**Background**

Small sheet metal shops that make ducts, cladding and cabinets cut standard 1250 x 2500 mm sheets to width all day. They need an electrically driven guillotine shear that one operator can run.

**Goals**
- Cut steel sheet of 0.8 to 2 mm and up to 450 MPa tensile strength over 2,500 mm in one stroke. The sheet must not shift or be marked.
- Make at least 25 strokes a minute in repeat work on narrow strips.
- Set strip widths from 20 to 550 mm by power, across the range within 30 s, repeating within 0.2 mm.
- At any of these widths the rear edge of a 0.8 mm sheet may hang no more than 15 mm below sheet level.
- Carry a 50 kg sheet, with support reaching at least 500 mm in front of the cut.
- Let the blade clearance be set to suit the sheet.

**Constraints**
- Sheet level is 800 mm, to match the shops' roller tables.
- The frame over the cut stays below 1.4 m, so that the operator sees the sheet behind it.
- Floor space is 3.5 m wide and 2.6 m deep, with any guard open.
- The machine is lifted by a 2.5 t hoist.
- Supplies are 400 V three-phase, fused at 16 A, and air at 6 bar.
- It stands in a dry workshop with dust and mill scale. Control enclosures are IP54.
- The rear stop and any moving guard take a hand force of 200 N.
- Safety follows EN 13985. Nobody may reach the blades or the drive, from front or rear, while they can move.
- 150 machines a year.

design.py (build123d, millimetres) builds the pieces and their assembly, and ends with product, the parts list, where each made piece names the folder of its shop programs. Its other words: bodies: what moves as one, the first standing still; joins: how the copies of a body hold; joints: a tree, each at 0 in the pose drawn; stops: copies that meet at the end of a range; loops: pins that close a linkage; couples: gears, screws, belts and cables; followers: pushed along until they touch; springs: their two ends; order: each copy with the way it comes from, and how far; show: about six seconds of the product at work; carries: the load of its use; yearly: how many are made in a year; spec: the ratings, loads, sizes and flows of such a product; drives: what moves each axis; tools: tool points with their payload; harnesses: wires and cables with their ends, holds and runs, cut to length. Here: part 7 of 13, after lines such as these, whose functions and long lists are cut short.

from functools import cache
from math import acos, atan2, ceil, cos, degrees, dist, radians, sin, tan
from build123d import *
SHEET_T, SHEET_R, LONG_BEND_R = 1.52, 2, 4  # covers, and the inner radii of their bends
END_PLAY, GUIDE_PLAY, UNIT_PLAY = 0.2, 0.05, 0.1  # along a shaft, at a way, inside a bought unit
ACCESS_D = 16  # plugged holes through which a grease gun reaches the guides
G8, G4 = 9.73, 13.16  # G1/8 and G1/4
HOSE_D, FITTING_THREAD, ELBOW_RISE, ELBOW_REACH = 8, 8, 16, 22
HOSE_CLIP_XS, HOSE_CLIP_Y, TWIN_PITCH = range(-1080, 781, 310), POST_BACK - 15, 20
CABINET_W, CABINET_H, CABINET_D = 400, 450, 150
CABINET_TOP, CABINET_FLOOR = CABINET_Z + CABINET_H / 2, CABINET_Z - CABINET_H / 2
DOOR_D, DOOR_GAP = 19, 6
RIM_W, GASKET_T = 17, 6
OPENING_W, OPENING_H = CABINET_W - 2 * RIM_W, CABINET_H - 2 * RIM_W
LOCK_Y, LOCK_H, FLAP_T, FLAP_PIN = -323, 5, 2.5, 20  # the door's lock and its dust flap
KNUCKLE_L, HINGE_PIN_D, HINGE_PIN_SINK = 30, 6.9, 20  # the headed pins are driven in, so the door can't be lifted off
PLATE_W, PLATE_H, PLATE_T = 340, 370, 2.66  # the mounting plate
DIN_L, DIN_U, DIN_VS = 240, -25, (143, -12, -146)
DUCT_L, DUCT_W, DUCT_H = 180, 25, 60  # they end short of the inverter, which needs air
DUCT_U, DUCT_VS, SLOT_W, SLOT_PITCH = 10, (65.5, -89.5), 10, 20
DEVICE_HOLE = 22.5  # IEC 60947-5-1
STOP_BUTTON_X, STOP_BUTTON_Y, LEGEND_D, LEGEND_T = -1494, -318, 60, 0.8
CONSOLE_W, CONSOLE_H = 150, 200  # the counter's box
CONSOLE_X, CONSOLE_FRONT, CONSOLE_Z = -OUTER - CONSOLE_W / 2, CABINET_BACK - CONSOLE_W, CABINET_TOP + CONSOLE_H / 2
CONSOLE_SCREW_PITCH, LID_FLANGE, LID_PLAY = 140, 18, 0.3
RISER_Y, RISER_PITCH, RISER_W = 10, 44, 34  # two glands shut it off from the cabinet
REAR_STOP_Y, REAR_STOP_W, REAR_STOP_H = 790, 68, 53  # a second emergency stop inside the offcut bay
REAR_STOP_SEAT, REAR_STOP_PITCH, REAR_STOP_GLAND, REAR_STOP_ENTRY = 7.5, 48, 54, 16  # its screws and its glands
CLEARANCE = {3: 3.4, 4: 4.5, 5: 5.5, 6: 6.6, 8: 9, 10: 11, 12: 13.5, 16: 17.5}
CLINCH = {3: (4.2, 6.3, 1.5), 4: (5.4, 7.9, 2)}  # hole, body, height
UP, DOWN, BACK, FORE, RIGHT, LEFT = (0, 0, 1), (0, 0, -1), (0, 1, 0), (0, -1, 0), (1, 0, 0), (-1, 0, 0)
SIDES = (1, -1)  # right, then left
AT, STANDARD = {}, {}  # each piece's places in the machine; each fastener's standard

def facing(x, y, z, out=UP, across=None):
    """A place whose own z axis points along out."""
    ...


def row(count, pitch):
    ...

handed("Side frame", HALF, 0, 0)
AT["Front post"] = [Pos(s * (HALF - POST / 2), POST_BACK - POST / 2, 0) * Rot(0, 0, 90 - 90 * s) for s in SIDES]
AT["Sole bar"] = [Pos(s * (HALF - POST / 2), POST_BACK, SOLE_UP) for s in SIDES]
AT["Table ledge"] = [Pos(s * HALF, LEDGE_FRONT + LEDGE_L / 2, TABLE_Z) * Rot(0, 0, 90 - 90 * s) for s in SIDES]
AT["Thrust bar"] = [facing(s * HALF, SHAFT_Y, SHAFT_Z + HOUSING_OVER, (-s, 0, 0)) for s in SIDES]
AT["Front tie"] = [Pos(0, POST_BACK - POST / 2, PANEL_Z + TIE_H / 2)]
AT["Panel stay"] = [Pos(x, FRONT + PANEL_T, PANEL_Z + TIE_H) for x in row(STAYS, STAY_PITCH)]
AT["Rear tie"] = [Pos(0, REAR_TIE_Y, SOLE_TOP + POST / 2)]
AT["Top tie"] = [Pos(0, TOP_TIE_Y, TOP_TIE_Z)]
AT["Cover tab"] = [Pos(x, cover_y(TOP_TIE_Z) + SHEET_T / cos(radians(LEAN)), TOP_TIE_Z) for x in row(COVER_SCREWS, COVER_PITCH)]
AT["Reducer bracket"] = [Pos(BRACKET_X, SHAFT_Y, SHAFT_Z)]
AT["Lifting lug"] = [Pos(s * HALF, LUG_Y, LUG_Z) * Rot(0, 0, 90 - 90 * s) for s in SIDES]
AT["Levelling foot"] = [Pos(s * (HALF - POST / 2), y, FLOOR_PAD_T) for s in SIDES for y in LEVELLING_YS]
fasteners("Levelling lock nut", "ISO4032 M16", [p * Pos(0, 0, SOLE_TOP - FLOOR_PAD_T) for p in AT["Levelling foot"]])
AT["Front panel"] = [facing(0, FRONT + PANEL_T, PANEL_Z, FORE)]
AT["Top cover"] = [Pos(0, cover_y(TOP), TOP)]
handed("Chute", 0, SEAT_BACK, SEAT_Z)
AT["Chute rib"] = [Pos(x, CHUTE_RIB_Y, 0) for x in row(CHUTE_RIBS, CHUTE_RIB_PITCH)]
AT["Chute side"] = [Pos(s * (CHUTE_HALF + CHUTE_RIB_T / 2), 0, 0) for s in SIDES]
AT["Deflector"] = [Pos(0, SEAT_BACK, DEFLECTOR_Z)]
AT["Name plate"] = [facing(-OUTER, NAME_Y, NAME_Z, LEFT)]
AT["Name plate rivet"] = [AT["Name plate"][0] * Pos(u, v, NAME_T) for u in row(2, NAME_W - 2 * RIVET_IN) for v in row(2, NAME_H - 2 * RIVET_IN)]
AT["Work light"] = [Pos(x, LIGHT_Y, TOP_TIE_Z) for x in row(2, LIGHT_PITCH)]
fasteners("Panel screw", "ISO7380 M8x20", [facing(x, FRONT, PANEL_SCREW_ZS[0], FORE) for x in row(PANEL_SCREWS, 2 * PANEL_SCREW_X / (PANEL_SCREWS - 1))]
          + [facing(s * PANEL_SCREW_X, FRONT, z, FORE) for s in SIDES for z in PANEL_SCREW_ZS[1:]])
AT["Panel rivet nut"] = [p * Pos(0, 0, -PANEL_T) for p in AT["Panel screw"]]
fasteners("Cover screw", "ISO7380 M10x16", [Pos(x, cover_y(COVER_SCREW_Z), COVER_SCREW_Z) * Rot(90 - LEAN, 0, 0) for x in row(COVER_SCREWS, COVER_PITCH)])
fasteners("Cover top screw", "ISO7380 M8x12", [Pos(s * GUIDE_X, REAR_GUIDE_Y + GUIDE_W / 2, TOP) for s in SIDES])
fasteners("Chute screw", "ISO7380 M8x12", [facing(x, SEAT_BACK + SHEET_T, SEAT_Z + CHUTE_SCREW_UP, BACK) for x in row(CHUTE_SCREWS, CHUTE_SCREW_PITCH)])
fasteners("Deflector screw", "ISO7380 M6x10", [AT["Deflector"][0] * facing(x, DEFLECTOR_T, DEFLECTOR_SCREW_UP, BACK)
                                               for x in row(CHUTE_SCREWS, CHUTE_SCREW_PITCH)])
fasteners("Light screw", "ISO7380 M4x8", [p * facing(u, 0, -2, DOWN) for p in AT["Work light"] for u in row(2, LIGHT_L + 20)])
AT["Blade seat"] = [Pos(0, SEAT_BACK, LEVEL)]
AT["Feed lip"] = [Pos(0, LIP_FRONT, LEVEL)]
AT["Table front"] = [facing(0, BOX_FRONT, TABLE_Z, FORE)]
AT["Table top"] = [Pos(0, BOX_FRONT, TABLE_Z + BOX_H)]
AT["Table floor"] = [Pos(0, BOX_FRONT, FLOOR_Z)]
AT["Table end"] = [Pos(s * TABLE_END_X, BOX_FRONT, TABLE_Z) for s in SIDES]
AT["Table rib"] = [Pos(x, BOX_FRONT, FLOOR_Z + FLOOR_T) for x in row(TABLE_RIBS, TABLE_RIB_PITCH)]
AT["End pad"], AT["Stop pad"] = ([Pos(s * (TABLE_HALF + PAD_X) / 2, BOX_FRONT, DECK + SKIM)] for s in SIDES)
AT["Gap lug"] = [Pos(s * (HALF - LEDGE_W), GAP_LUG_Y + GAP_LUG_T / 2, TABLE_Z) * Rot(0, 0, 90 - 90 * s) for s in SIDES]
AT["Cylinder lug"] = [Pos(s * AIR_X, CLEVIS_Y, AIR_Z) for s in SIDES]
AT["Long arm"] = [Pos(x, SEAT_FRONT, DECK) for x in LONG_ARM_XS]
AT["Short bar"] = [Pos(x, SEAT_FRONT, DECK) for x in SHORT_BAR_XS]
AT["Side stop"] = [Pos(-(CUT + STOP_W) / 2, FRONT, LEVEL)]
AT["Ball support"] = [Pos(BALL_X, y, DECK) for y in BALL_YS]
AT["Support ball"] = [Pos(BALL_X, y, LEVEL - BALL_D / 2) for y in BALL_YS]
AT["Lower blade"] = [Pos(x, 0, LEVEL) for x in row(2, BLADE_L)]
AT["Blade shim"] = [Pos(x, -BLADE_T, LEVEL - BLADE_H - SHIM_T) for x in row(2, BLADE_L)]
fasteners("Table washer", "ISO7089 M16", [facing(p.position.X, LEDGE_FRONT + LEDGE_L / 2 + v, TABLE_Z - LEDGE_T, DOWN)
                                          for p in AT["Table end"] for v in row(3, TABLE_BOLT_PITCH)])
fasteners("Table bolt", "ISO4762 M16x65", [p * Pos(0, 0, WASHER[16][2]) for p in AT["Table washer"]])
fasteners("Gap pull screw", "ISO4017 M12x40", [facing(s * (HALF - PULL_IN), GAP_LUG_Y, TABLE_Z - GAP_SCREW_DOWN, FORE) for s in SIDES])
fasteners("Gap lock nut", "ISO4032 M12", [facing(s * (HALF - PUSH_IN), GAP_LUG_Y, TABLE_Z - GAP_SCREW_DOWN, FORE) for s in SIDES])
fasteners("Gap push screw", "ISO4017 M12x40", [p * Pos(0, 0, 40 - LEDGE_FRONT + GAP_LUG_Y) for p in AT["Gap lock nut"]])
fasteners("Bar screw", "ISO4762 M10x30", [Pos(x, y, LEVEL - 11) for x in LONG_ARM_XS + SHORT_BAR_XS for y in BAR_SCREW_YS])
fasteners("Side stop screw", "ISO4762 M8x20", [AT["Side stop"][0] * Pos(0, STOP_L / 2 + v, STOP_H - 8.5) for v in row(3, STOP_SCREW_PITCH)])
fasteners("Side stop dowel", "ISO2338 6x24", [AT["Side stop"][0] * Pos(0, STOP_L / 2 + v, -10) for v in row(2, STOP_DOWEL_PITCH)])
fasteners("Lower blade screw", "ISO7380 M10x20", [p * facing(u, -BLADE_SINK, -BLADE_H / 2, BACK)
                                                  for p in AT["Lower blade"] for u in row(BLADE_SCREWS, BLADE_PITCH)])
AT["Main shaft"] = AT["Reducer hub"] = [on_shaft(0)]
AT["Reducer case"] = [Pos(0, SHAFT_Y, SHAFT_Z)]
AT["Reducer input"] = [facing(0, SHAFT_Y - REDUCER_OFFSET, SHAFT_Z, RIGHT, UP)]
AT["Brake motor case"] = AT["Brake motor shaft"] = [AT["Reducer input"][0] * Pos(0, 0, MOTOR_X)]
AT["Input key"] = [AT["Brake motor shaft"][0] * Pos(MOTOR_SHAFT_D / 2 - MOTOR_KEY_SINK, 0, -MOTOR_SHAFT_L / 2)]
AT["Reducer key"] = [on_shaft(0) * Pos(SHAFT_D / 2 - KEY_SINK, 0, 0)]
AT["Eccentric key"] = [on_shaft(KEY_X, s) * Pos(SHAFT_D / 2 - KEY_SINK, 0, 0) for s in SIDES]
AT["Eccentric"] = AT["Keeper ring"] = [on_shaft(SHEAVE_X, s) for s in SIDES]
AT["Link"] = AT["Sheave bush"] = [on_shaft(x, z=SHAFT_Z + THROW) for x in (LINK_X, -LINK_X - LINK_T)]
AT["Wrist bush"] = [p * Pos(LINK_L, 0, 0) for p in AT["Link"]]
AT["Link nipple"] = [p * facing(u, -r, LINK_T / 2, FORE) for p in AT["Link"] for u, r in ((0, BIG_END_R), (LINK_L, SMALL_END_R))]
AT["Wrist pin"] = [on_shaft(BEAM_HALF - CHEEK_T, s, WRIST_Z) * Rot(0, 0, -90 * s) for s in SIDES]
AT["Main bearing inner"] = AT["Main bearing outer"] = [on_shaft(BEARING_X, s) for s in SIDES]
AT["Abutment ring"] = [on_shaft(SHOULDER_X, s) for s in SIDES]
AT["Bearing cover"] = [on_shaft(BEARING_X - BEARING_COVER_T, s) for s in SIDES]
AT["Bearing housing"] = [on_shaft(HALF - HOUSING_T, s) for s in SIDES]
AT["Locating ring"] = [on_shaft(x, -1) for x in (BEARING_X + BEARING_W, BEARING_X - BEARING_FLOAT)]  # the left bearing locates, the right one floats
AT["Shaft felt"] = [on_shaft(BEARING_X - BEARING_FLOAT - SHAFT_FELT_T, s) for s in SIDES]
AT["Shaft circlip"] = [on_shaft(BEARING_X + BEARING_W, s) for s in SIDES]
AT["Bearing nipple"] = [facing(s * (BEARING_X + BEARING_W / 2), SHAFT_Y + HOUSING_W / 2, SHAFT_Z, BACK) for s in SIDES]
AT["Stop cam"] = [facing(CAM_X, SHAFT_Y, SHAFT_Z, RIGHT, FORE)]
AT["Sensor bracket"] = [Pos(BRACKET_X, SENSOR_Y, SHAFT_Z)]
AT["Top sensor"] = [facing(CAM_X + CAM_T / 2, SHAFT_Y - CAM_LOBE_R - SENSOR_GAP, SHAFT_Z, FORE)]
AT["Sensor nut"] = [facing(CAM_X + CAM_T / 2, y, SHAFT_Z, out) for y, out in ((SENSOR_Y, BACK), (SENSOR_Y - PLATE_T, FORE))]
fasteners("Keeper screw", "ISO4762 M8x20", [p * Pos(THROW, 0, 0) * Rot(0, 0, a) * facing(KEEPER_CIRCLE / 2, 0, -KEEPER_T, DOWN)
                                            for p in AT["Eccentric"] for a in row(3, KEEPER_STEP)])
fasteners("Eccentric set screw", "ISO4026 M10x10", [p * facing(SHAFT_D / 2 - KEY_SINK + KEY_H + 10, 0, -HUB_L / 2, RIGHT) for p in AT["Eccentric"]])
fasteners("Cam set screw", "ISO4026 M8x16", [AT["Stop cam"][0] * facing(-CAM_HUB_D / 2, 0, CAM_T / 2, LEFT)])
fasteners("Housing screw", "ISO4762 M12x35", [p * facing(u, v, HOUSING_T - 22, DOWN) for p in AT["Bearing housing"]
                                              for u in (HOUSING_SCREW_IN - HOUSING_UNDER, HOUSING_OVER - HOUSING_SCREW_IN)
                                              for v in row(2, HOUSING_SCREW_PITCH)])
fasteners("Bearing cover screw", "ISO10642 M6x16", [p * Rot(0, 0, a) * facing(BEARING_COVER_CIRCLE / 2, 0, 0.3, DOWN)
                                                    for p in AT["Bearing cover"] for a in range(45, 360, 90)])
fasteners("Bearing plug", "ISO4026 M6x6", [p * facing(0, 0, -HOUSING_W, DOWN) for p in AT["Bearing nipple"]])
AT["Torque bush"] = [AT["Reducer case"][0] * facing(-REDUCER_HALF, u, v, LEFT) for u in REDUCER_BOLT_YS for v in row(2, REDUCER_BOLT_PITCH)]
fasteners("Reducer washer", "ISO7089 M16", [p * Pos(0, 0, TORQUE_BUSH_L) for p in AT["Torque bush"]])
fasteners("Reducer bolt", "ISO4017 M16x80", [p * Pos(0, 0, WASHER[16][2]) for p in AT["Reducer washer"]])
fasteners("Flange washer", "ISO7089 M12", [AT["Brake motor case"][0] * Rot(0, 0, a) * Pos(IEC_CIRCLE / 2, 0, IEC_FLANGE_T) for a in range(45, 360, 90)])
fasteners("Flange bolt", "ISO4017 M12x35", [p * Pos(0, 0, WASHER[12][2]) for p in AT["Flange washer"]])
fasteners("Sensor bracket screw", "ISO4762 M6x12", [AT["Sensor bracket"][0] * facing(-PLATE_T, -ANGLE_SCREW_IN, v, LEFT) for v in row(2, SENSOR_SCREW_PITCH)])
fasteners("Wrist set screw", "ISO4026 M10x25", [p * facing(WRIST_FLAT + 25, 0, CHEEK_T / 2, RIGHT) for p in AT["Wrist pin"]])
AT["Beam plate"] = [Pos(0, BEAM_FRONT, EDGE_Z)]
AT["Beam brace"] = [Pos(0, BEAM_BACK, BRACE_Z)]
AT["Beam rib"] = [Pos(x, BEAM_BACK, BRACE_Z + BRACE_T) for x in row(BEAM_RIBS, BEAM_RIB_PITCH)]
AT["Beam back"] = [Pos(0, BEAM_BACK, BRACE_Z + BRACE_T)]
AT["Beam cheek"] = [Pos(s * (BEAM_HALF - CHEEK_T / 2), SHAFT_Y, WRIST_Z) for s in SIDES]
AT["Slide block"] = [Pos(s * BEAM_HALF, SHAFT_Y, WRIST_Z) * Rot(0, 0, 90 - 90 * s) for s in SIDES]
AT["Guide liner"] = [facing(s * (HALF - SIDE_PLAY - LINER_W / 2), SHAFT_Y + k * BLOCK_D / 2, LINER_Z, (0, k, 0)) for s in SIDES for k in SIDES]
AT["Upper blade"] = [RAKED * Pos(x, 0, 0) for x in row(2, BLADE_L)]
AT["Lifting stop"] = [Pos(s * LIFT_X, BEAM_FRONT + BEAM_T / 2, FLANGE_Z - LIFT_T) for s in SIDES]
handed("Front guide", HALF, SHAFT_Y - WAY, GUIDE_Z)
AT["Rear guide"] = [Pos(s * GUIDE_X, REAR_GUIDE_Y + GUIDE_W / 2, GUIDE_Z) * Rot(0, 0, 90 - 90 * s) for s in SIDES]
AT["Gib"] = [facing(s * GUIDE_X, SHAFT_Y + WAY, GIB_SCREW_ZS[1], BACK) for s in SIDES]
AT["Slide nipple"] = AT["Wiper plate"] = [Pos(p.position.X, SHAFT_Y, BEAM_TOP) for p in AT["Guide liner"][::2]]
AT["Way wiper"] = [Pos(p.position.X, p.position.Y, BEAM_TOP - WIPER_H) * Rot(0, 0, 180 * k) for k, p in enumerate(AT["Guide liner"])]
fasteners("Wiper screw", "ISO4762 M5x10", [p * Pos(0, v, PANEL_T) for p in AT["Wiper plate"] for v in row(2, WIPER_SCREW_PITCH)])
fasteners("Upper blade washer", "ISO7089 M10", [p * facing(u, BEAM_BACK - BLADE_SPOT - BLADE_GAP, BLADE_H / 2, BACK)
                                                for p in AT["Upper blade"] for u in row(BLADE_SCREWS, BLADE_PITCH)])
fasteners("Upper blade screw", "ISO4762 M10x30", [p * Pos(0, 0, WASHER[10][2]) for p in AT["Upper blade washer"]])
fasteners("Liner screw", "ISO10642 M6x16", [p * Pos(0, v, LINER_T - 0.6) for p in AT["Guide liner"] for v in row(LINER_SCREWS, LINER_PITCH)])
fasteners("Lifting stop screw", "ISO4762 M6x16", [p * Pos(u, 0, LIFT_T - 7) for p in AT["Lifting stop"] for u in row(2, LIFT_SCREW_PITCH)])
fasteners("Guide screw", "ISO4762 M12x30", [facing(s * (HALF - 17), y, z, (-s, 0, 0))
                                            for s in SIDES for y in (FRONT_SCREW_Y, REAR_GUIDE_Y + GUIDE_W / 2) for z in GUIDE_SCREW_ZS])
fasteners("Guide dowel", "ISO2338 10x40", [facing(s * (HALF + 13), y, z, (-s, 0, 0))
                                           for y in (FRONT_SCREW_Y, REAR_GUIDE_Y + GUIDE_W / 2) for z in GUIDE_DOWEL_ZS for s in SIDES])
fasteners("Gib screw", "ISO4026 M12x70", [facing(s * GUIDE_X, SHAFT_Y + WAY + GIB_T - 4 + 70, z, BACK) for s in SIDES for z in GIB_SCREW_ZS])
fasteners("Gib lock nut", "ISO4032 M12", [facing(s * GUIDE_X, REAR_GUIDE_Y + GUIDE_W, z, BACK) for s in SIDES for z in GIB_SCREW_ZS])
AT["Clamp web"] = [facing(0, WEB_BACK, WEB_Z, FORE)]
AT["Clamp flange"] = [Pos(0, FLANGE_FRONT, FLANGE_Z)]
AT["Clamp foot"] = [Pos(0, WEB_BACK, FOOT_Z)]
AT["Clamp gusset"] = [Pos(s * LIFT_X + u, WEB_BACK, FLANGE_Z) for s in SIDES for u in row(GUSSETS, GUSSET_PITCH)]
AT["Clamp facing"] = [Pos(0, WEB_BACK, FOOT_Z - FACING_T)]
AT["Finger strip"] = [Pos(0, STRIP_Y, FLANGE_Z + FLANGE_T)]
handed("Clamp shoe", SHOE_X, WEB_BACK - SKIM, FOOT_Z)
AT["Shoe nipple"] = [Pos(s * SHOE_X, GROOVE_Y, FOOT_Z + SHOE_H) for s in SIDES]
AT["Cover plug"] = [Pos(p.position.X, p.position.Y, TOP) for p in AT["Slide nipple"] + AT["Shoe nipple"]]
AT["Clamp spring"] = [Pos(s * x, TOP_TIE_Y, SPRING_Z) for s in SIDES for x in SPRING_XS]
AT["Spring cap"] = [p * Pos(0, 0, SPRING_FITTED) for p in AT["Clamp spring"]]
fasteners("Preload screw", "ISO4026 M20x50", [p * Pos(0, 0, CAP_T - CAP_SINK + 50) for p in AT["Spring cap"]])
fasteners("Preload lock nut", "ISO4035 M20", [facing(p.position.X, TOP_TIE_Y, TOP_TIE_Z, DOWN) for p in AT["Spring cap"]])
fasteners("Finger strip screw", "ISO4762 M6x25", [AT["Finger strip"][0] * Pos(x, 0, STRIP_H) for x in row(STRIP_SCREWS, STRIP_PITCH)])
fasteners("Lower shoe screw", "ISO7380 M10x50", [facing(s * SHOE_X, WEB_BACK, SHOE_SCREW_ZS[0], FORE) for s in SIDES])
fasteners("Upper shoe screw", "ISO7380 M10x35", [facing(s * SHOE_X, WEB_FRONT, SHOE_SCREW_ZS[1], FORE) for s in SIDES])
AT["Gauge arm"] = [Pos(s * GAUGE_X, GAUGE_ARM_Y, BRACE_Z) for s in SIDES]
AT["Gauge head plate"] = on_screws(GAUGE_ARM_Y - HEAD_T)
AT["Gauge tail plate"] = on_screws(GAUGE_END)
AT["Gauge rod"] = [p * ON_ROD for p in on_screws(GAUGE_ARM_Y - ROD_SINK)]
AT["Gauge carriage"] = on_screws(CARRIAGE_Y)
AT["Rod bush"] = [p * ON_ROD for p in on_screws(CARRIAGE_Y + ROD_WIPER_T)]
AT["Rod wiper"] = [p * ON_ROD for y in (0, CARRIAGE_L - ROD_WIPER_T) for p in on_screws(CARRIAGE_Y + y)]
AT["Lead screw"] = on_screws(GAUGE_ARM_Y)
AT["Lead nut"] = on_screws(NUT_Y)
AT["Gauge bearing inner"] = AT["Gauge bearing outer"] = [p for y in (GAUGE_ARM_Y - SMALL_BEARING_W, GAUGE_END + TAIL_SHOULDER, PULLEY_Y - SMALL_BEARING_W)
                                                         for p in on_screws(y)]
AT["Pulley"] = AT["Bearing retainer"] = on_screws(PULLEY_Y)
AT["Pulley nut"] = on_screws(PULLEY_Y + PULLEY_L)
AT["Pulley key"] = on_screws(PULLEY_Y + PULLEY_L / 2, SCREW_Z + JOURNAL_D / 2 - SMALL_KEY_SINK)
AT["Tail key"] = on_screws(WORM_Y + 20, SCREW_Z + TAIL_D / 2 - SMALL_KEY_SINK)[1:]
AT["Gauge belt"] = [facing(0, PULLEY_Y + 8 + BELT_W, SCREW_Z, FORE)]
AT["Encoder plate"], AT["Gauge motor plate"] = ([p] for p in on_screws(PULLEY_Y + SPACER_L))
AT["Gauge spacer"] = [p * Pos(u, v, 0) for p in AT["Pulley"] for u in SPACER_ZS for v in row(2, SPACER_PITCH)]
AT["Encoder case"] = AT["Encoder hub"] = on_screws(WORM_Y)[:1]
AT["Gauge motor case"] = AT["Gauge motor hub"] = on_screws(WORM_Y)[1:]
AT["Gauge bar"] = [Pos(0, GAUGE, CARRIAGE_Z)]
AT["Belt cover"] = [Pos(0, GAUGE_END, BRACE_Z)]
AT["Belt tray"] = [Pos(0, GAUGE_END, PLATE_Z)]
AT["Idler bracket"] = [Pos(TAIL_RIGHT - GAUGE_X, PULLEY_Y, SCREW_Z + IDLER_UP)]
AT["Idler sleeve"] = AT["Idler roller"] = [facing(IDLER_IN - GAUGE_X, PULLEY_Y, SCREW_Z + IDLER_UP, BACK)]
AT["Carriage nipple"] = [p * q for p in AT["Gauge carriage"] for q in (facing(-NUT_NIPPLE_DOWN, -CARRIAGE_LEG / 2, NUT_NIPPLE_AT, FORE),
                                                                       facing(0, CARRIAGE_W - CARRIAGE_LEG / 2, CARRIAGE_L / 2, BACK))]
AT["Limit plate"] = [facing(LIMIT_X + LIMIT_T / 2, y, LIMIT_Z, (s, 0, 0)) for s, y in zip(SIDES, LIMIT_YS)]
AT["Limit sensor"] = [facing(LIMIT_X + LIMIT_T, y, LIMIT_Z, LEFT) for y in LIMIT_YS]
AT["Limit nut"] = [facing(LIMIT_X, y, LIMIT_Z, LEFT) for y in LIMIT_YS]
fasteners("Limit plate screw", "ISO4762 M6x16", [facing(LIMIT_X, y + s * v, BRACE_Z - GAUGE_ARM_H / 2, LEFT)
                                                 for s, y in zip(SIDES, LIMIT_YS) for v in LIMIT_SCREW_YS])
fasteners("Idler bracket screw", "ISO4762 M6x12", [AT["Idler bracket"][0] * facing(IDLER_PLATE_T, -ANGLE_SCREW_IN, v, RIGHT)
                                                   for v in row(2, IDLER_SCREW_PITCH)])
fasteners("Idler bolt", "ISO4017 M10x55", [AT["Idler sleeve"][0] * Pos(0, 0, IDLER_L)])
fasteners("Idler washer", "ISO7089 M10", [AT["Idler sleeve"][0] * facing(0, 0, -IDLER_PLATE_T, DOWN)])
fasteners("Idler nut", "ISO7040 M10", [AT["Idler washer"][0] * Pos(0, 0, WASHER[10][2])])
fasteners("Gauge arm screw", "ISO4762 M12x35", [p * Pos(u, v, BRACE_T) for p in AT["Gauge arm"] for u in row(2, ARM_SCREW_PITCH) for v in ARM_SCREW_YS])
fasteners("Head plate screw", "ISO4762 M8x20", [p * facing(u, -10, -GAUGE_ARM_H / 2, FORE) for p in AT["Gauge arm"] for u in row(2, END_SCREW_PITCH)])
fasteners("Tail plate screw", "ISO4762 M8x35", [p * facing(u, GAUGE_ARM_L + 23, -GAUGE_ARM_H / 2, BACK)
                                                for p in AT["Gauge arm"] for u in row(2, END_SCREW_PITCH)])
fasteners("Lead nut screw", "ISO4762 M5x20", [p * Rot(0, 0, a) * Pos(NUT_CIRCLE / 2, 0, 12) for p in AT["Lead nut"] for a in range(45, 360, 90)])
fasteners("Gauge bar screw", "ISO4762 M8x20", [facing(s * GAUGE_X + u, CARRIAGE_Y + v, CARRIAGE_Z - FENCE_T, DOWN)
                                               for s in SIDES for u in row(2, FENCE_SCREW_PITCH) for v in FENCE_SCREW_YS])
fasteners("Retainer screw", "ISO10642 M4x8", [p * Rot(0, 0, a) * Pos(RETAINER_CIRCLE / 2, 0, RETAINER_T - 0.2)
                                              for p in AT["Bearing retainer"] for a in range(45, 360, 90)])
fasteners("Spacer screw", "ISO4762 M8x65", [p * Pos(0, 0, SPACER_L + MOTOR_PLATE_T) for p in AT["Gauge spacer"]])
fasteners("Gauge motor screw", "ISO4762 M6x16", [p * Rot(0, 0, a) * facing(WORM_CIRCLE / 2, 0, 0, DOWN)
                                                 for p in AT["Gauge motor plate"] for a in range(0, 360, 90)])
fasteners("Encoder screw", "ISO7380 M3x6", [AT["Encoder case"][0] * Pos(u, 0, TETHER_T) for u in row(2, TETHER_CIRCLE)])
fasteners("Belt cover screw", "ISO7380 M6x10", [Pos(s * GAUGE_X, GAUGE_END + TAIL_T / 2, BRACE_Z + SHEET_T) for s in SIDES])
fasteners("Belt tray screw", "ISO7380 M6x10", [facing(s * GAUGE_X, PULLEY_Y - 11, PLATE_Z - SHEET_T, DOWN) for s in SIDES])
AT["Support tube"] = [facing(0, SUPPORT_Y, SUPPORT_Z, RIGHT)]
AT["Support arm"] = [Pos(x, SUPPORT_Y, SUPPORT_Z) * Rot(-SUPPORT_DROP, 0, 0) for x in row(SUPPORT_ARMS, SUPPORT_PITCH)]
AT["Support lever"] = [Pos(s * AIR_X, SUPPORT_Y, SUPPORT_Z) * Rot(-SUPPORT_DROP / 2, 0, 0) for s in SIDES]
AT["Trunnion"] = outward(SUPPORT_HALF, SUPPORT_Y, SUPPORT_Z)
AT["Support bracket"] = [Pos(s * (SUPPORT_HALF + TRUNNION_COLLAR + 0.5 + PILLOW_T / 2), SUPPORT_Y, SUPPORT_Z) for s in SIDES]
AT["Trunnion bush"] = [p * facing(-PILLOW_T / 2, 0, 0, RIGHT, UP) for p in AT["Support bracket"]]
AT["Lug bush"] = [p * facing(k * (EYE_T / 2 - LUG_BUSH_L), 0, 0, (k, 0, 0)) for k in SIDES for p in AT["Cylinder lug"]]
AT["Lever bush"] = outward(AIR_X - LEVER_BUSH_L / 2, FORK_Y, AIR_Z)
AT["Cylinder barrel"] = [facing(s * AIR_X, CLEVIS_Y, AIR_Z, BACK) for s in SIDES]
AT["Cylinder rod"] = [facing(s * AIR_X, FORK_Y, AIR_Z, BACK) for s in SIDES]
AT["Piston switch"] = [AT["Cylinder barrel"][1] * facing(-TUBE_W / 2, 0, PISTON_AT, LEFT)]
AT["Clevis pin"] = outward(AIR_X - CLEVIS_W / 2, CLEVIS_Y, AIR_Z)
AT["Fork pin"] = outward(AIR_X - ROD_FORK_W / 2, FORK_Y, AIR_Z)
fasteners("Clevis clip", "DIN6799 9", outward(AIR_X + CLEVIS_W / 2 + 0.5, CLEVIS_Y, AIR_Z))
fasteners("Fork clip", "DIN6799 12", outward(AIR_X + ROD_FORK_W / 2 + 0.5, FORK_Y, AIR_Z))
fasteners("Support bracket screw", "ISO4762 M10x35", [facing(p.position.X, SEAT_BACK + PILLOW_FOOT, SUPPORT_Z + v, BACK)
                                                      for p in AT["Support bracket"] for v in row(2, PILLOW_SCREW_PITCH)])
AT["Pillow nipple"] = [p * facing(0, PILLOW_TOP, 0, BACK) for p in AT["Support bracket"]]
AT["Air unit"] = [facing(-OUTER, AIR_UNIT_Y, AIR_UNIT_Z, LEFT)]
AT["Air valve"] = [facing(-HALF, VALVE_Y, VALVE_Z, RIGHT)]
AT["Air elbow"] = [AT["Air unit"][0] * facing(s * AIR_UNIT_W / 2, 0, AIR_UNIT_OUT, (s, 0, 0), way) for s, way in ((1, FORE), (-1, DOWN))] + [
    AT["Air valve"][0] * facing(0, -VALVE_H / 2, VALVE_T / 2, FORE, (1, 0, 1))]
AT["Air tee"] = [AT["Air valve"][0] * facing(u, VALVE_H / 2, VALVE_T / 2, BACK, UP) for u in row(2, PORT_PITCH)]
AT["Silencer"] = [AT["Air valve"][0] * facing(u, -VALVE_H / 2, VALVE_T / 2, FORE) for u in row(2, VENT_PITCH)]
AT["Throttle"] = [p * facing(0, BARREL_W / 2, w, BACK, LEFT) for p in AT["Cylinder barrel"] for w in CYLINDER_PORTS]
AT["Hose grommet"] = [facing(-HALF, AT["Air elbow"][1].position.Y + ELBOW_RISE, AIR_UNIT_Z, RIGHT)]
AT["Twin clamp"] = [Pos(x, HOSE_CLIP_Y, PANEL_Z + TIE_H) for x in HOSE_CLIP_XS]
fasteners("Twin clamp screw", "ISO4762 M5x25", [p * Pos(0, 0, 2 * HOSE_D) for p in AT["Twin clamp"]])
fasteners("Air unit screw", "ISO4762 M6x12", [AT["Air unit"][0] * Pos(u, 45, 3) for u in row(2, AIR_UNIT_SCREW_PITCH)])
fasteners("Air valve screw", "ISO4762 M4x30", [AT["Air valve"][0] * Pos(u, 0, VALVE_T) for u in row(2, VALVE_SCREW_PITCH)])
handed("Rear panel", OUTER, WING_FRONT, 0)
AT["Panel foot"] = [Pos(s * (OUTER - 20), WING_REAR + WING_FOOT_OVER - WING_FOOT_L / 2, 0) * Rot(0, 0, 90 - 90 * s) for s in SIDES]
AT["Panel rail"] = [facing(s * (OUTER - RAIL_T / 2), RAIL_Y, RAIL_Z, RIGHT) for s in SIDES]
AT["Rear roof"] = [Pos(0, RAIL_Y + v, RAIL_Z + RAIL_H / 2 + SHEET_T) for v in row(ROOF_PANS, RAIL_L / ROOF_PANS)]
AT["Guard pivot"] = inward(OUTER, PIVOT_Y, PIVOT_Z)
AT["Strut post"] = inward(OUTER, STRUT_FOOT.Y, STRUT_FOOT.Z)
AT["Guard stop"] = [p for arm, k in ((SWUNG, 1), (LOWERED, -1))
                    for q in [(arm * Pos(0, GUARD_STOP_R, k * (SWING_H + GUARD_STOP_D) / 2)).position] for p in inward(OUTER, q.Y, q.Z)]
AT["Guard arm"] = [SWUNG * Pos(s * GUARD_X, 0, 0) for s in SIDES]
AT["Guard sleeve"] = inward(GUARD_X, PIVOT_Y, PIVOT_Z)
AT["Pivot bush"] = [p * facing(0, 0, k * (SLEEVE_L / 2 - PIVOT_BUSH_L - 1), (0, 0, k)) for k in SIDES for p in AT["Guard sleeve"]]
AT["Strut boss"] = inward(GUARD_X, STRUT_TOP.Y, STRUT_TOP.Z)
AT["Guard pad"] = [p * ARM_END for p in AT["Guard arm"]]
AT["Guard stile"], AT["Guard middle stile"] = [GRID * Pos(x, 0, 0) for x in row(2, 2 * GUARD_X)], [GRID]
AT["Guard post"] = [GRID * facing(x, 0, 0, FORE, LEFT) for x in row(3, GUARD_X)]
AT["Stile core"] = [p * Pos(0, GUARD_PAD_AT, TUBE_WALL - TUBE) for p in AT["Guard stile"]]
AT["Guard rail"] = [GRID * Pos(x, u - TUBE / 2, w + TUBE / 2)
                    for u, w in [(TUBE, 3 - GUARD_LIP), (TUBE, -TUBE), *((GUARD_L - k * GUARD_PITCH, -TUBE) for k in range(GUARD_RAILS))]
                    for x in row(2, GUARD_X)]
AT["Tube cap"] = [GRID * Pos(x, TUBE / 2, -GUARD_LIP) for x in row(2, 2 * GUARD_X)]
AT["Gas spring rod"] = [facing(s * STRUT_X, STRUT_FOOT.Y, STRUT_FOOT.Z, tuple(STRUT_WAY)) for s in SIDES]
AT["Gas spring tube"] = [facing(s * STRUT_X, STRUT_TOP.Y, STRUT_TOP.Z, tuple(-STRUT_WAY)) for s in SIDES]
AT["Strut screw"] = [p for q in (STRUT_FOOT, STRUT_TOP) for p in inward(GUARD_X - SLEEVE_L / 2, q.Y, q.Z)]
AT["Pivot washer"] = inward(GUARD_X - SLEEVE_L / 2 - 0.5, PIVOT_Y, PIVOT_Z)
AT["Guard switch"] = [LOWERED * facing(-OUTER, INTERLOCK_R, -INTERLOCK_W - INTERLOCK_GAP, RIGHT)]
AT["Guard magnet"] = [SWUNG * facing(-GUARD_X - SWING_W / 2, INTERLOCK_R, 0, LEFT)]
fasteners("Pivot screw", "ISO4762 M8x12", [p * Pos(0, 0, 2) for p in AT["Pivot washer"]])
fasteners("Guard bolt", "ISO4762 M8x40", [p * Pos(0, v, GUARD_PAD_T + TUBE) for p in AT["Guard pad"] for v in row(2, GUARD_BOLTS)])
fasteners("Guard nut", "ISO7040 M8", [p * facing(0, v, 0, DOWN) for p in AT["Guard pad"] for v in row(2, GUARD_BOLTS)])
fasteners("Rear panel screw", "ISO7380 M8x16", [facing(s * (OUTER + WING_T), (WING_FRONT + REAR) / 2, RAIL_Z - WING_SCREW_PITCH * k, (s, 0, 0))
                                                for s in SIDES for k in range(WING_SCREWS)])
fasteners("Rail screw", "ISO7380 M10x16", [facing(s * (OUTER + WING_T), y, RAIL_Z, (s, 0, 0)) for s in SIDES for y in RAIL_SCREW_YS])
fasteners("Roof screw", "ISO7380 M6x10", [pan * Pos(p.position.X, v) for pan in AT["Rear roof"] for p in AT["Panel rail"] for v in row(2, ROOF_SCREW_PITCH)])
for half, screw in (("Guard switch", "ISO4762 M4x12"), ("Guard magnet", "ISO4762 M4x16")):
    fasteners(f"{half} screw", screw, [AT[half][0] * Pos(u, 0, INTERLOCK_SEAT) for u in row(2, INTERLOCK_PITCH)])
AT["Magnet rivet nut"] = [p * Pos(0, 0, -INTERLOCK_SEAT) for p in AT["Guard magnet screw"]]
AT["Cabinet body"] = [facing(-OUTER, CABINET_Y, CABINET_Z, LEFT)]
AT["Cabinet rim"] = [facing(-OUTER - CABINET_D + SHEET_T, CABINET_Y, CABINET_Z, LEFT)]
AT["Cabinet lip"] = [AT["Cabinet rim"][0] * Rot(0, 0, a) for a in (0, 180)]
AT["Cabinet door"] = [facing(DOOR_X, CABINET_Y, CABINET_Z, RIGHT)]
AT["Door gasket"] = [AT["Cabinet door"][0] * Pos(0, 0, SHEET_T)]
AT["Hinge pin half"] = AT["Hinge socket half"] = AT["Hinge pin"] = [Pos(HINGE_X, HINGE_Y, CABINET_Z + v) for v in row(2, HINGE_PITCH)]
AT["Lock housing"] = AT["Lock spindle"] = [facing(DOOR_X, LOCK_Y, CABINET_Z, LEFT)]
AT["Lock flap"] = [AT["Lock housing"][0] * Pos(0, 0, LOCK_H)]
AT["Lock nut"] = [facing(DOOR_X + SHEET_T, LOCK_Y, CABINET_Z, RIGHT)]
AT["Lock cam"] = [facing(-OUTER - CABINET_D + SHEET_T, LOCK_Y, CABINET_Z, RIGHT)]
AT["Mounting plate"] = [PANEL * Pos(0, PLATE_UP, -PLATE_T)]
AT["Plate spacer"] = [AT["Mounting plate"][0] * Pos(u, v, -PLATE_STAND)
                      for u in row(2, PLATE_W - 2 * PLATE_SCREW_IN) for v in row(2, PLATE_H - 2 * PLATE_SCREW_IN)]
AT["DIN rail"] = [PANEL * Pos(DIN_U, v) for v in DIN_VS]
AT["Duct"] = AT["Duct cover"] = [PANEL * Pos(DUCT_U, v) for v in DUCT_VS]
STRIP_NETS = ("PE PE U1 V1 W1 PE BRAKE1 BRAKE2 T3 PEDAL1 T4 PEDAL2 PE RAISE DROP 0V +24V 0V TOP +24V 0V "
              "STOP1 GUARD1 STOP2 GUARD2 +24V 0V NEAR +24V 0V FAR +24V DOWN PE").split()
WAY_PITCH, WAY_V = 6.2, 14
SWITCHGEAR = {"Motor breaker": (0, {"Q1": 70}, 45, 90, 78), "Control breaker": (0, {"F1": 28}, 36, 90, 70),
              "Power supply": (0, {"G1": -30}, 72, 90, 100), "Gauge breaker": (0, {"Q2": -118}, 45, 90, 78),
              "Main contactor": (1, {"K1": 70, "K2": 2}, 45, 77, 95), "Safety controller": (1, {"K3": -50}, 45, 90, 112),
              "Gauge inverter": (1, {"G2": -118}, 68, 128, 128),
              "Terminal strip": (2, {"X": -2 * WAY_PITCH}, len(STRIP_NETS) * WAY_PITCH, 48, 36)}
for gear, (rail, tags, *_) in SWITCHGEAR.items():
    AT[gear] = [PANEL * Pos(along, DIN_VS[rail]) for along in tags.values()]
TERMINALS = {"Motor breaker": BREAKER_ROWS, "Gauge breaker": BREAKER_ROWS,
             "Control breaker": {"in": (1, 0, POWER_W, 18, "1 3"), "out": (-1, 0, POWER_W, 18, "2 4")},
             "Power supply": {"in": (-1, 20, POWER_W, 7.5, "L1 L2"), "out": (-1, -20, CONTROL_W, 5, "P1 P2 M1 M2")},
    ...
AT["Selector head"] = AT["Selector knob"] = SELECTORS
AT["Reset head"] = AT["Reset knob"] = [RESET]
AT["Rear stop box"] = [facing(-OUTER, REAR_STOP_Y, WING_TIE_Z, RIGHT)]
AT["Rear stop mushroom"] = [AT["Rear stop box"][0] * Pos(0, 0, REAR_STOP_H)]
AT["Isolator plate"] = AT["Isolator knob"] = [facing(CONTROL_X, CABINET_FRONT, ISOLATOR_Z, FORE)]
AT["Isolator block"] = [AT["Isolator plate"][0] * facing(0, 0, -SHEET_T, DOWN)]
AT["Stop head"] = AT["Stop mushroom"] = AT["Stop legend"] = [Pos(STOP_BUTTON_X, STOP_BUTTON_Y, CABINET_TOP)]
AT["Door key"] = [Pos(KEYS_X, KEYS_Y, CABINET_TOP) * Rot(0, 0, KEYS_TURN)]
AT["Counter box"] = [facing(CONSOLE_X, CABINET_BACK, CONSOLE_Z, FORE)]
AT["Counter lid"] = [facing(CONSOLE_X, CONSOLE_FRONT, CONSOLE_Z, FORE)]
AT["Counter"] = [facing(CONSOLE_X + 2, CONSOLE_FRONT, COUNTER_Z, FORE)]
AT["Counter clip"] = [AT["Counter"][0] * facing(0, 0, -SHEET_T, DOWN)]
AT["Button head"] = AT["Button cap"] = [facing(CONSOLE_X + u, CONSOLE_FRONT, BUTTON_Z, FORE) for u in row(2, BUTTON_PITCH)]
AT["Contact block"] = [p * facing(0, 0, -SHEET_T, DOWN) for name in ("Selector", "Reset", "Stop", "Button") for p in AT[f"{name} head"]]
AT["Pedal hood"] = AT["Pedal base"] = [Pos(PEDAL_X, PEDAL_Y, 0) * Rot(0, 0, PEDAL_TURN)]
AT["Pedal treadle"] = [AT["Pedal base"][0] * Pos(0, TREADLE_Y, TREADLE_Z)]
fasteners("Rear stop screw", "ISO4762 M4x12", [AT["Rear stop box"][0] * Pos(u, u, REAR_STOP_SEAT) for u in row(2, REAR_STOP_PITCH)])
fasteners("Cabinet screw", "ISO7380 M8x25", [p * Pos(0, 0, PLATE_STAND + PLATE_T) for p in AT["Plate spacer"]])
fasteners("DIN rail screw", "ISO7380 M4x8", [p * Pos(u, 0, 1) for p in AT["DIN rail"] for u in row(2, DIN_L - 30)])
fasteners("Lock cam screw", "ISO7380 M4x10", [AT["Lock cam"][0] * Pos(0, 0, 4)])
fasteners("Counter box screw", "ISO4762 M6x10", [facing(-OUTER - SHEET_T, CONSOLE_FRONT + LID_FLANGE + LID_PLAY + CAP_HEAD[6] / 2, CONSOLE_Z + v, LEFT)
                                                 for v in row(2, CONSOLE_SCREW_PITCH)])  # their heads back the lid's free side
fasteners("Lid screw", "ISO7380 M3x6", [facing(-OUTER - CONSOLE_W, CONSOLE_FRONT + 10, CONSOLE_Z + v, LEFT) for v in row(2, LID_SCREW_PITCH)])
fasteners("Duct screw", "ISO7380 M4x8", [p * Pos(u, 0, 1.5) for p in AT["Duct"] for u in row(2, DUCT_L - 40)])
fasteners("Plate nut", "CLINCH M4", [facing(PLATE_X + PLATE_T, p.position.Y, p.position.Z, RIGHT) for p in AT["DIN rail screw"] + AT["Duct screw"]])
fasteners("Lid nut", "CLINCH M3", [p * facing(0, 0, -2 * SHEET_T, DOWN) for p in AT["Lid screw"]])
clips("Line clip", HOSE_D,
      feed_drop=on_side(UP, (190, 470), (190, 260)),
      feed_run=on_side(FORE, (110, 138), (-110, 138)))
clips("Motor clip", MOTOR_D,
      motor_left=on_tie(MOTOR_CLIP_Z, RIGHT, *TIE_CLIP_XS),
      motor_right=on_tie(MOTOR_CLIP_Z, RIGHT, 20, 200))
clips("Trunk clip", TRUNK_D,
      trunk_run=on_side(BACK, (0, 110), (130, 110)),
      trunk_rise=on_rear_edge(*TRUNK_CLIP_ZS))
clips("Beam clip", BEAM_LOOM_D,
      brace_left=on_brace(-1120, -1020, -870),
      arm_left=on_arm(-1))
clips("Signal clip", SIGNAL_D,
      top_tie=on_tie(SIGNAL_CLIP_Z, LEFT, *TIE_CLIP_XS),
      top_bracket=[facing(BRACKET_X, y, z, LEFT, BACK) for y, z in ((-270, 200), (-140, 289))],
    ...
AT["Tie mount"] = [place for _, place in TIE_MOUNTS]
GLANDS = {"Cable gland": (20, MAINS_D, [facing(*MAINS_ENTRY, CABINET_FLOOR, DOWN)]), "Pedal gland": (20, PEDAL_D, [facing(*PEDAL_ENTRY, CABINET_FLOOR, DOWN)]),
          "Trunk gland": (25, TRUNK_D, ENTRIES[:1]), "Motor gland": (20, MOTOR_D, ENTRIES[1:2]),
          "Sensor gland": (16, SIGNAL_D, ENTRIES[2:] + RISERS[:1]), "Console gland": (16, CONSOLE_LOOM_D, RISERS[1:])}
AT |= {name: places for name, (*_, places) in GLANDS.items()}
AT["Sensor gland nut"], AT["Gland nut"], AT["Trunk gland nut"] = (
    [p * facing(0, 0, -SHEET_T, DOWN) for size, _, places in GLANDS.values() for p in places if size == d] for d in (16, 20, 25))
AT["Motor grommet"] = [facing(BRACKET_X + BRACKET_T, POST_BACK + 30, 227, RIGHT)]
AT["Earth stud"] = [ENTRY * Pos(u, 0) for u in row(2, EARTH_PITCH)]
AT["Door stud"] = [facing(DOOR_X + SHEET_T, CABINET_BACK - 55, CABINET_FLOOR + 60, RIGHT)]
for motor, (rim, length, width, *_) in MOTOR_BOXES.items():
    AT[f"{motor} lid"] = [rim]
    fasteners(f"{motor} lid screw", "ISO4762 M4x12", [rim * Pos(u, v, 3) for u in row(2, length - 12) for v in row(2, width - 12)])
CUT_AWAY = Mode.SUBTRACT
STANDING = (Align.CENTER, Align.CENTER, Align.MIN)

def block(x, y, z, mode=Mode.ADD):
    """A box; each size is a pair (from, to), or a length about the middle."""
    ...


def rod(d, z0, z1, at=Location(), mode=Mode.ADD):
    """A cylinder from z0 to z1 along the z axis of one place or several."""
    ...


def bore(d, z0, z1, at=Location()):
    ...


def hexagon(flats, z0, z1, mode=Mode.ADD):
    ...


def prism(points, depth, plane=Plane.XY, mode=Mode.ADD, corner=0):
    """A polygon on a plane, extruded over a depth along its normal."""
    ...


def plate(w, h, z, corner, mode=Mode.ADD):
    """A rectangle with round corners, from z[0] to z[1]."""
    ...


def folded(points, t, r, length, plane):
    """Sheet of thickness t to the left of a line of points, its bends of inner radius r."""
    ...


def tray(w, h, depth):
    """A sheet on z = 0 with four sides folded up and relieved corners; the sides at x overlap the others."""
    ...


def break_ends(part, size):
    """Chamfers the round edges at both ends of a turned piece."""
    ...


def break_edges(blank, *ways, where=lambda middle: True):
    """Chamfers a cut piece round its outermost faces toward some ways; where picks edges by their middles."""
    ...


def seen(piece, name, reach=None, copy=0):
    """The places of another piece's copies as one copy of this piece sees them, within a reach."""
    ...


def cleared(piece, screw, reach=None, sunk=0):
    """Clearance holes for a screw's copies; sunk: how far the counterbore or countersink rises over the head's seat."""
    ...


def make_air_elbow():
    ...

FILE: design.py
def make_throttle():
    with BuildPart() as part:
        add(make_air_elbow())
        hexagon(10, ELBOW_RISE + 8, ELBOW_RISE + 12)  # the needle's lock nut and knob
        rod(5, ELBOW_RISE + 12, ELBOW_RISE + 17)
        rod(10, ELBOW_RISE + 17, ELBOW_RISE + 22)
    return part.part


def make_silencer():
    with BuildPart() as part:
        rod(G8, -6, 0)
        hexagon(13, 0, 4)
        with Locations((0, 0, 4)):
            Cone(5.5, 4, 14, align=STANDING)
        bore(5, -6, 15)
    return part.part

def make_twin_clamp():
    """Holds two hoses side by side, by one M5 screw."""
    with BuildPart() as part:
        plate(20, TWIN_PITCH + 2 * HOSE_D, (0, 2 * HOSE_D), 2)
        bore(HOSE_D, -10, 10, [facing(0, v, HOSE_D, RIGHT) for v in row(2, TWIN_PITCH)])
        bore(CLEARANCE[5], 0, 2 * HOSE_D)
    return part.part


def make_cover_plug():
    with BuildPart() as part:
        add(snap_bush(ACCESS_D - 2.5, ACCESS_D, SHEET_T))
        rod(ACCESS_D, 0.5, 2)
    return part.part


def snap_bush(inside, hole, wall):
    """A flanged bush that keeps a line off the edges of a hole; its slit nose snaps behind the wall."""
    body, barb, nose = hole / 2 - 0.15, hole / 2 + 0.4, wall + 3
    with BuildPart() as part:
        with BuildSketch(Plane.XZ):
            Polygon((inside / 2, 2), (inside / 2, -nose), (body - 0.5, -nose), (barb, -wall - 0.1), (body, -wall - 0.1),
                    (body, 0), (hole / 2 + 2, 0), (hole / 2 + 2, 2), align=None)
        revolve(axis=Axis.Z)
        for size in ((1.5, 2 * hole), (2 * hole, 1.5)):
            block(*size, (-nose, min(12 - nose, -0.5)), CUT_AWAY)
    return part.part


# ---------------------------------------------------------------- Cabinet and counter box
def make_cabinet_body():
    name = "Cabinet body"
    with BuildPart() as part:
        tray(CABINET_W, CABINET_H, CABINET_D - SHEET_T)  # its corners as folded, before they are TIG welded shut
        bore(DEVICE_HOLE, -5, 0, seen(name, "Selector head") + seen(name, "Reset head") + seen(name, "Isolator plate") + seen(name, "Stop head"))
        for fitting, (d, *_) in GLANDS.items():
            bore(d + 0.5, -5, 0, seen(name, fitting))
        bore(CLEARANCE[6], -5, 0, seen(name, "Earth stud"))
        cleared(name, "Cabinet screw")
    return part.part


def cabinet_rim_blank():
    with BuildPart() as part:
        block(CABINET_W, CABINET_H, (0, SHEET_T))
        plate(OPENING_W + 0.2, OPENING_H + 0.2, (0, SHEET_T), SHEET_R + SHEET_T, CUT_AWAY)
    return part.part


def make_cabinet_rim():
    return break_edges(cabinet_rim_blank(), UP)


def make_cabinet_lip():
    """Half of the collar that stands in the rim's opening and presses a third into the door's gasket."""
    u, v = OPENING_W / 2, OPENING_H / 2
    with BuildPart() as part:
        folded([(u, 0.1), (u, v), (-u, v), (-u, 0.1)], SHEET_T, SHEET_R, (0, DOOR_GAP + DOOR_D - GASKET_T * 2 / 3), Plane.XY)
    return part.part


def make_cabinet_door():
    with BuildPart() as part:
        tray(CABINET_W, CABINET_H, DOOR_D)
        bore(DEVICE_HOLE, -5, 0, seen("Cabinet door", "Lock housing"))
    return part.part


def make_door_gasket():
    with BuildPart() as part:
        plate(OPENING_W + 11, OPENING_H + 11, (0, GASKET_T), 8)
        plate(OPENING_W - 13, OPENING_H - 13, (0, GASKET_T), 3, CUT_AWAY)
    return part.part


def make_mounting_plate():
    with BuildPart() as part:
        plate(PLATE_W, PLATE_H, (0, PLATE_T), 5)
        cleared("Mounting plate", "Cabinet screw")
        bore(CLINCH[4][0], -PLATE_T, 0, seen("Mounting plate", "Plate nut"))
    return part.part


def make_counter_box():
    with BuildPart() as part:
        tray(CONSOLE_W, CONSOLE_H, CONSOLE_W)
        cleared("Counter box", "Counter box screw")
        cleared("Counter box", "Lid screw")
        with BuildSketch(Plane(AT["Counter box"][0].inverse() * Pos(CONSOLE_X, RISER_Y, CABINET_TOP))):
            SlotCenterToCenter(RISER_PITCH, RISER_W)
        extrude(amount=SHEET_T, mode=CUT_AWAY)
    return part.part


def make_counter_lid():
    half = CONSOLE_W / 2 - SHEET_T
    with BuildPart() as part:
        folded([(half - LID_PLAY, -LID_FLANGE), (half - LID_PLAY, 0), (-half, 0), (-half, -LID_FLANGE)],
               SHEET_T, SHEET_R, CONSOLE_H - 2 * (SHEET_T + LID_PLAY), Plane.XZ)
        with Locations(seen("Counter lid", "Counter")):
            block(92, 45, 10, CUT_AWAY)  # IEC 61554 cutout for 96 x 48
        bore(DEVICE_HOLE, -5, 0, seen("Counter lid", "Button head"))
        bore(CLINCH[3][0], -SHEET_T, 0, seen("Counter lid", "Lid nut"))
    return part.part


# ---------------------------------------------------------------- Bought controls and fittings
def make_hinge_pin_half():
    with BuildPart() as part:
        rod(12, -KNUCKLE_L, 0)
        block((3, 18), (-7, -2), (-KNUCKLE_L, 0))
        bore(HINGE_PIN_D - 0.05, -HINGE_PIN_SINK, 0)
    return part.part


def make_hinge_socket_half():
    with BuildPart() as part:
        rod(12, 0, KNUCKLE_L)
        block((-20, -3), (-7, -2), (0, KNUCKLE_L))
        block((-6, 0), (-7, -6), (0, KNUCKLE_L), CUT_AWAY)
        bore(HINGE_PIN_D + UNIT_PLAY, 0, KNUCKLE_L)
    return part.part


def make_hinge_pin():
    with BuildPart() as part:
        rod(HINGE_PIN_D, -HINGE_PIN_SINK, KNUCKLE_L + END_PLAY)
        rod(10, KNUCKLE_L + END_PLAY, KNUCKLE_L + 2)
        break_ends(part, 0.8)
    return part.part


def lock_oval(z0, z1):
    with BuildSketch(Plane.XY.offset(z0)) as sketch:
        Ellipse(16, 20)
        SlotOverall(2 * FLAP_PIN + 8, 9, rotation=90)
    extrude(sketch.sketch, z1 - z0)


def make_lock_housing():
    with BuildPart() as part:
        lock_oval(0, LOCK_H)
        rod(3, LOCK_H, LOCK_H + FLAP_T + 0.1, Pos(0, FLAP_PIN))
        rod(5, LOCK_H + FLAP_T + 0.1, LOCK_H + FLAP_T + 1, Pos(0, FLAP_PIN))
        rod(22, -18, 0)
        bore(14.1, -18, LOCK_H)
    return part.part


def make_lock_flap():
    """Hangs over the keyhole from the housing's pin."""
    with BuildPart() as part:
        lock_oval(0, FLAP_T)
        chamfer(part.faces().sort_by(Axis.Z)[-1].edges(), 0.8)
        bore(3.1, 0, FLAP_T, Pos(0, FLAP_PIN))
    return part.part


def make_lock_spindle():
    end = DOOR_GAP + DOOR_D + SHEET_T
    with BuildPart() as part:
        rod(14, -end, LOCK_H - 0.5)
        block(8, 8, (-end - 3.8, -end))
        block(2, 9, (-1, LOCK_H), CUT_AWAY)
        bore(4, -end - 3.8, 8 - end)
    return part.part


def make_lock_cam():
    with BuildPart() as part:
        block((-12, 10), 18, (0, 4))
        prism([(-2, 0), (2, 0), (9, 3), (9, 4), (-9, 4), (-9, 3)], (-32, -12), Plane.YZ)  # ramps draw the door in
        block(8, 8, (0, 3.8), CUT_AWAY)
        bore(4.5, 0, 4)
    return part.part


def make_door_key():
    with BuildPart() as part:
        rod(30, 0, 2)
        for turn in (0, -50):
            rod(22, 0, 2, Rot(0, 0, turn) * Pos(22, 0))
            prism([(30, -3.5), (58, -3.5), (62, 0), (58, 3.5), (53, 1.5), (49, 3.5), (44, 1), (39, 3.5), (30, 3.5)], (0, 2), Plane.XY.rotated((0, 0, turn)))
        bore(26, 0, 2)
    return part.part


def make_din_rail():
    """EN 60715, 35 x 7.5."""
    half = [(13.5, 0), (13.5, 6.5), (17.5, 6.5), (17.5, 7.5), (12.5, 7.5), (12.5, 1)]
    with BuildPart() as part:
        prism(half + [(-y, z) for y, z in half[::-1]], DIN_L, Plane.YZ)
        cleared("DIN rail", "DIN rail screw", DIN_L / 2)
    return part.part


def rail_foot(w):
    block(w, 35, (6.5, 7.5), CUT_AWAY)
    block(w, 33.8, (4, 7.5), CUT_AWAY)


def switchgear(name):
    """A device with a mouth and a screw's well for each terminal."""
    *_, w, h, depth = SWITCHGEAR[name]
    with BuildPart() as part:
        block(w, h, (4, 0.7 * depth))
        block(w, 45, (4, depth))
        if name.endswith("breaker"):
            block(w - 20, (2, 10), (depth, depth + 8))  # its toggle
        rail_foot(w)
        for side, along, height, pitch, marks in TERMINALS[name].values():
            mouths = [facing(along + u, side * h / 2, height, (0, side, 0)) for u in row(len(marks.split()), pitch)]
            bore(min(pitch - 2, 5), -4, 0, mouths)
            bore(min(pitch - 1.5, 6), -5, 0, [Pos(p.position.X, side * (h / 2 - 2 - height / 6), 0.7 * depth) for p in mouths])
    return part.part


def make_terminal_strip():
    """Push-in terminals with both mouths in front."""
    *_, w, h, depth = SWITCHGEAR["Terminal strip"]
    ways = row(len(STRIP_NETS), WAY_PITCH)
    with BuildPart() as part:
        block(w, h, (4, depth))
        rail_foot(w)
        bore(4.2, -4, 0, [Pos(u, s * WAY_V, depth) for u in ways for s in SIDES])
        with Locations([(u + WAY_PITCH / 2, 0) for u in ways[:-1]]):
            block(0.4, h, (depth - 0.5, depth), CUT_AWAY)
    return part.part


def make_duct():
    with BuildPart() as part:
        block(DUCT_L, DUCT_W, (0, DUCT_H))
        block(DUCT_L, DUCT_W + 1.2, (DUCT_H - 2, DUCT_H))  # beads for the cover
        block(DUCT_L, DUCT_W - 3, (1.5, DUCT_H), CUT_AWAY)
        with Locations([(u, 0) for u in row(DUCT_L // SLOT_PITCH, SLOT_PITCH)]):
            block(SLOT_W, 2 * DUCT_W, (10, DUCT_H), CUT_AWAY)
        cleared("Duct", "Duct screw", DUCT_L / 2)
    return part.part


def make_duct_cover():
    with BuildPart() as part:
        block(DUCT_L, DUCT_W + 3.6, (DUCT_H - 4, DUCT_H + 1.5))
        block(DUCT_L, DUCT_W + 1.3, (DUCT_H - 2.05, DUCT_H), CUT_AWAY)
        block(DUCT_L, DUCT_W + 0.1, (DUCT_H - 4, DUCT_H), CUT_AWAY)
    return part.part


def make_device_head():
    """Bezel, legend plate and M22 barrel of a selector or push button."""
    with BuildPart() as part:
        block(30, (0, 29), (0, 2))
        block(26, (17, 27), (1.4, 2), CUT_AWAY)
        rod(30, 0, 9)
        rod(22, -18, 0)
        bore(23.1, 1, 9)
        bore(12.1, -18, 1)
    return part.part


def make_selector_knob():
    with BuildPart() as part:
        rod(12, -14, 1)
        rod(23, 1, 12)
        plate(7, 28, (12, 25), 3)
    return part.part


def make_button_cap():
    with BuildPart() as part:
        rod(12, -12, 5)
        rod(23, 5, 12)
    return part.part


def make_stop_head():
    with BuildPart() as part:
        rod(30, LEGEND_T, 10)
        rod(22, -18, LEGEND_T)
        bore(12.1, -18, 10)
    return part.part


def make_stop_mushroom():
    with BuildPart() as part:
        rod(12, -12, 14)
        rod(32, 14, 22)
        rod(39, 22, 30)
        fillet(part.edges().sort_by(Axis.Z)[-1], 3)
    return part.part


def make_rear_stop_box():
    """A station with two contacts that open, and a gland at each side."""
    with BuildPart() as part:
        plate(REAR_STOP_W, REAR_STOP_W, (0, REAR_STOP_H), 6)
        rod(30, REAR_STOP_H, REAR_STOP_H + 10)
        rod(19, -REAR_STOP_GLAND, REAR_STOP_GLAND, facing(0, 0, REAR_STOP_ENTRY, RIGHT))
        bore(12.1, REAR_STOP_H - 18, REAR_STOP_H + 10)
        cleared("Rear stop box", "Rear stop screw", sunk=REAR_STOP_H)
    return part.part


def switch_block(w, h, depth):
    with BuildPart() as part:
        rod(29, 0, 12)
        block(w, h, (12, depth))
        bore(22, 0, 20)
    return part.part


def make_isolator_plate():
    """Its collar is notched for padlocks; a screw sits in each corner."""
    corners = [Pos(x, y) for x in row(2, 53) for y in row(2, 53)]
    with BuildPart() as part:
        plate(65, 65, (0, 4), 4)
        rod(62, 4, 14)
        rod(22, -18, 0)
        bore(12.1, -18, 14)
        with PolarLocations(31, 4, 20):
            block(6, 7, (6, 11), CUT_AWAY)
        bore(7, 2, 4, corners)
        rod(5.6, 2, 3.6, corners)
        with Locations(corners):
            block(6, 1, (2.8, 4), CUT_AWAY)
    return part.part


def make_isolator_knob():
    with BuildPart() as part:
        rod(12, -14, 14)
        rod(58, 14, 22)
        prism([(-6, 26), (-6, -26), (0, -34), (6, -26), (6, 26)], (22, 36), corner=2)
        bore(7, -8, 8, facing(0, -14, 29, RIGHT))  # for a padlock
    return part.part


def make_counter():
    with BuildPart() as part:
        plate(96, 48, (0, 6), 2)
        block(91.4, 44.4, (-85, 0))
        block(78, (-6, 16), (5.5, 6), CUT_AWAY)
        with BuildSketch(Plane.XY.offset(6)):
            with Locations([(x, -16) for x in row(6, 13)]):
                SlotOverall(9, 5)
        extrude(amount=1)
    return part.part


def make_counter_clip():
    with BuildPart() as part:
        block(102, 55, (0, 12))
        block(91.4, 44.4, (0, 12), CUT_AWAY)
    return part.part
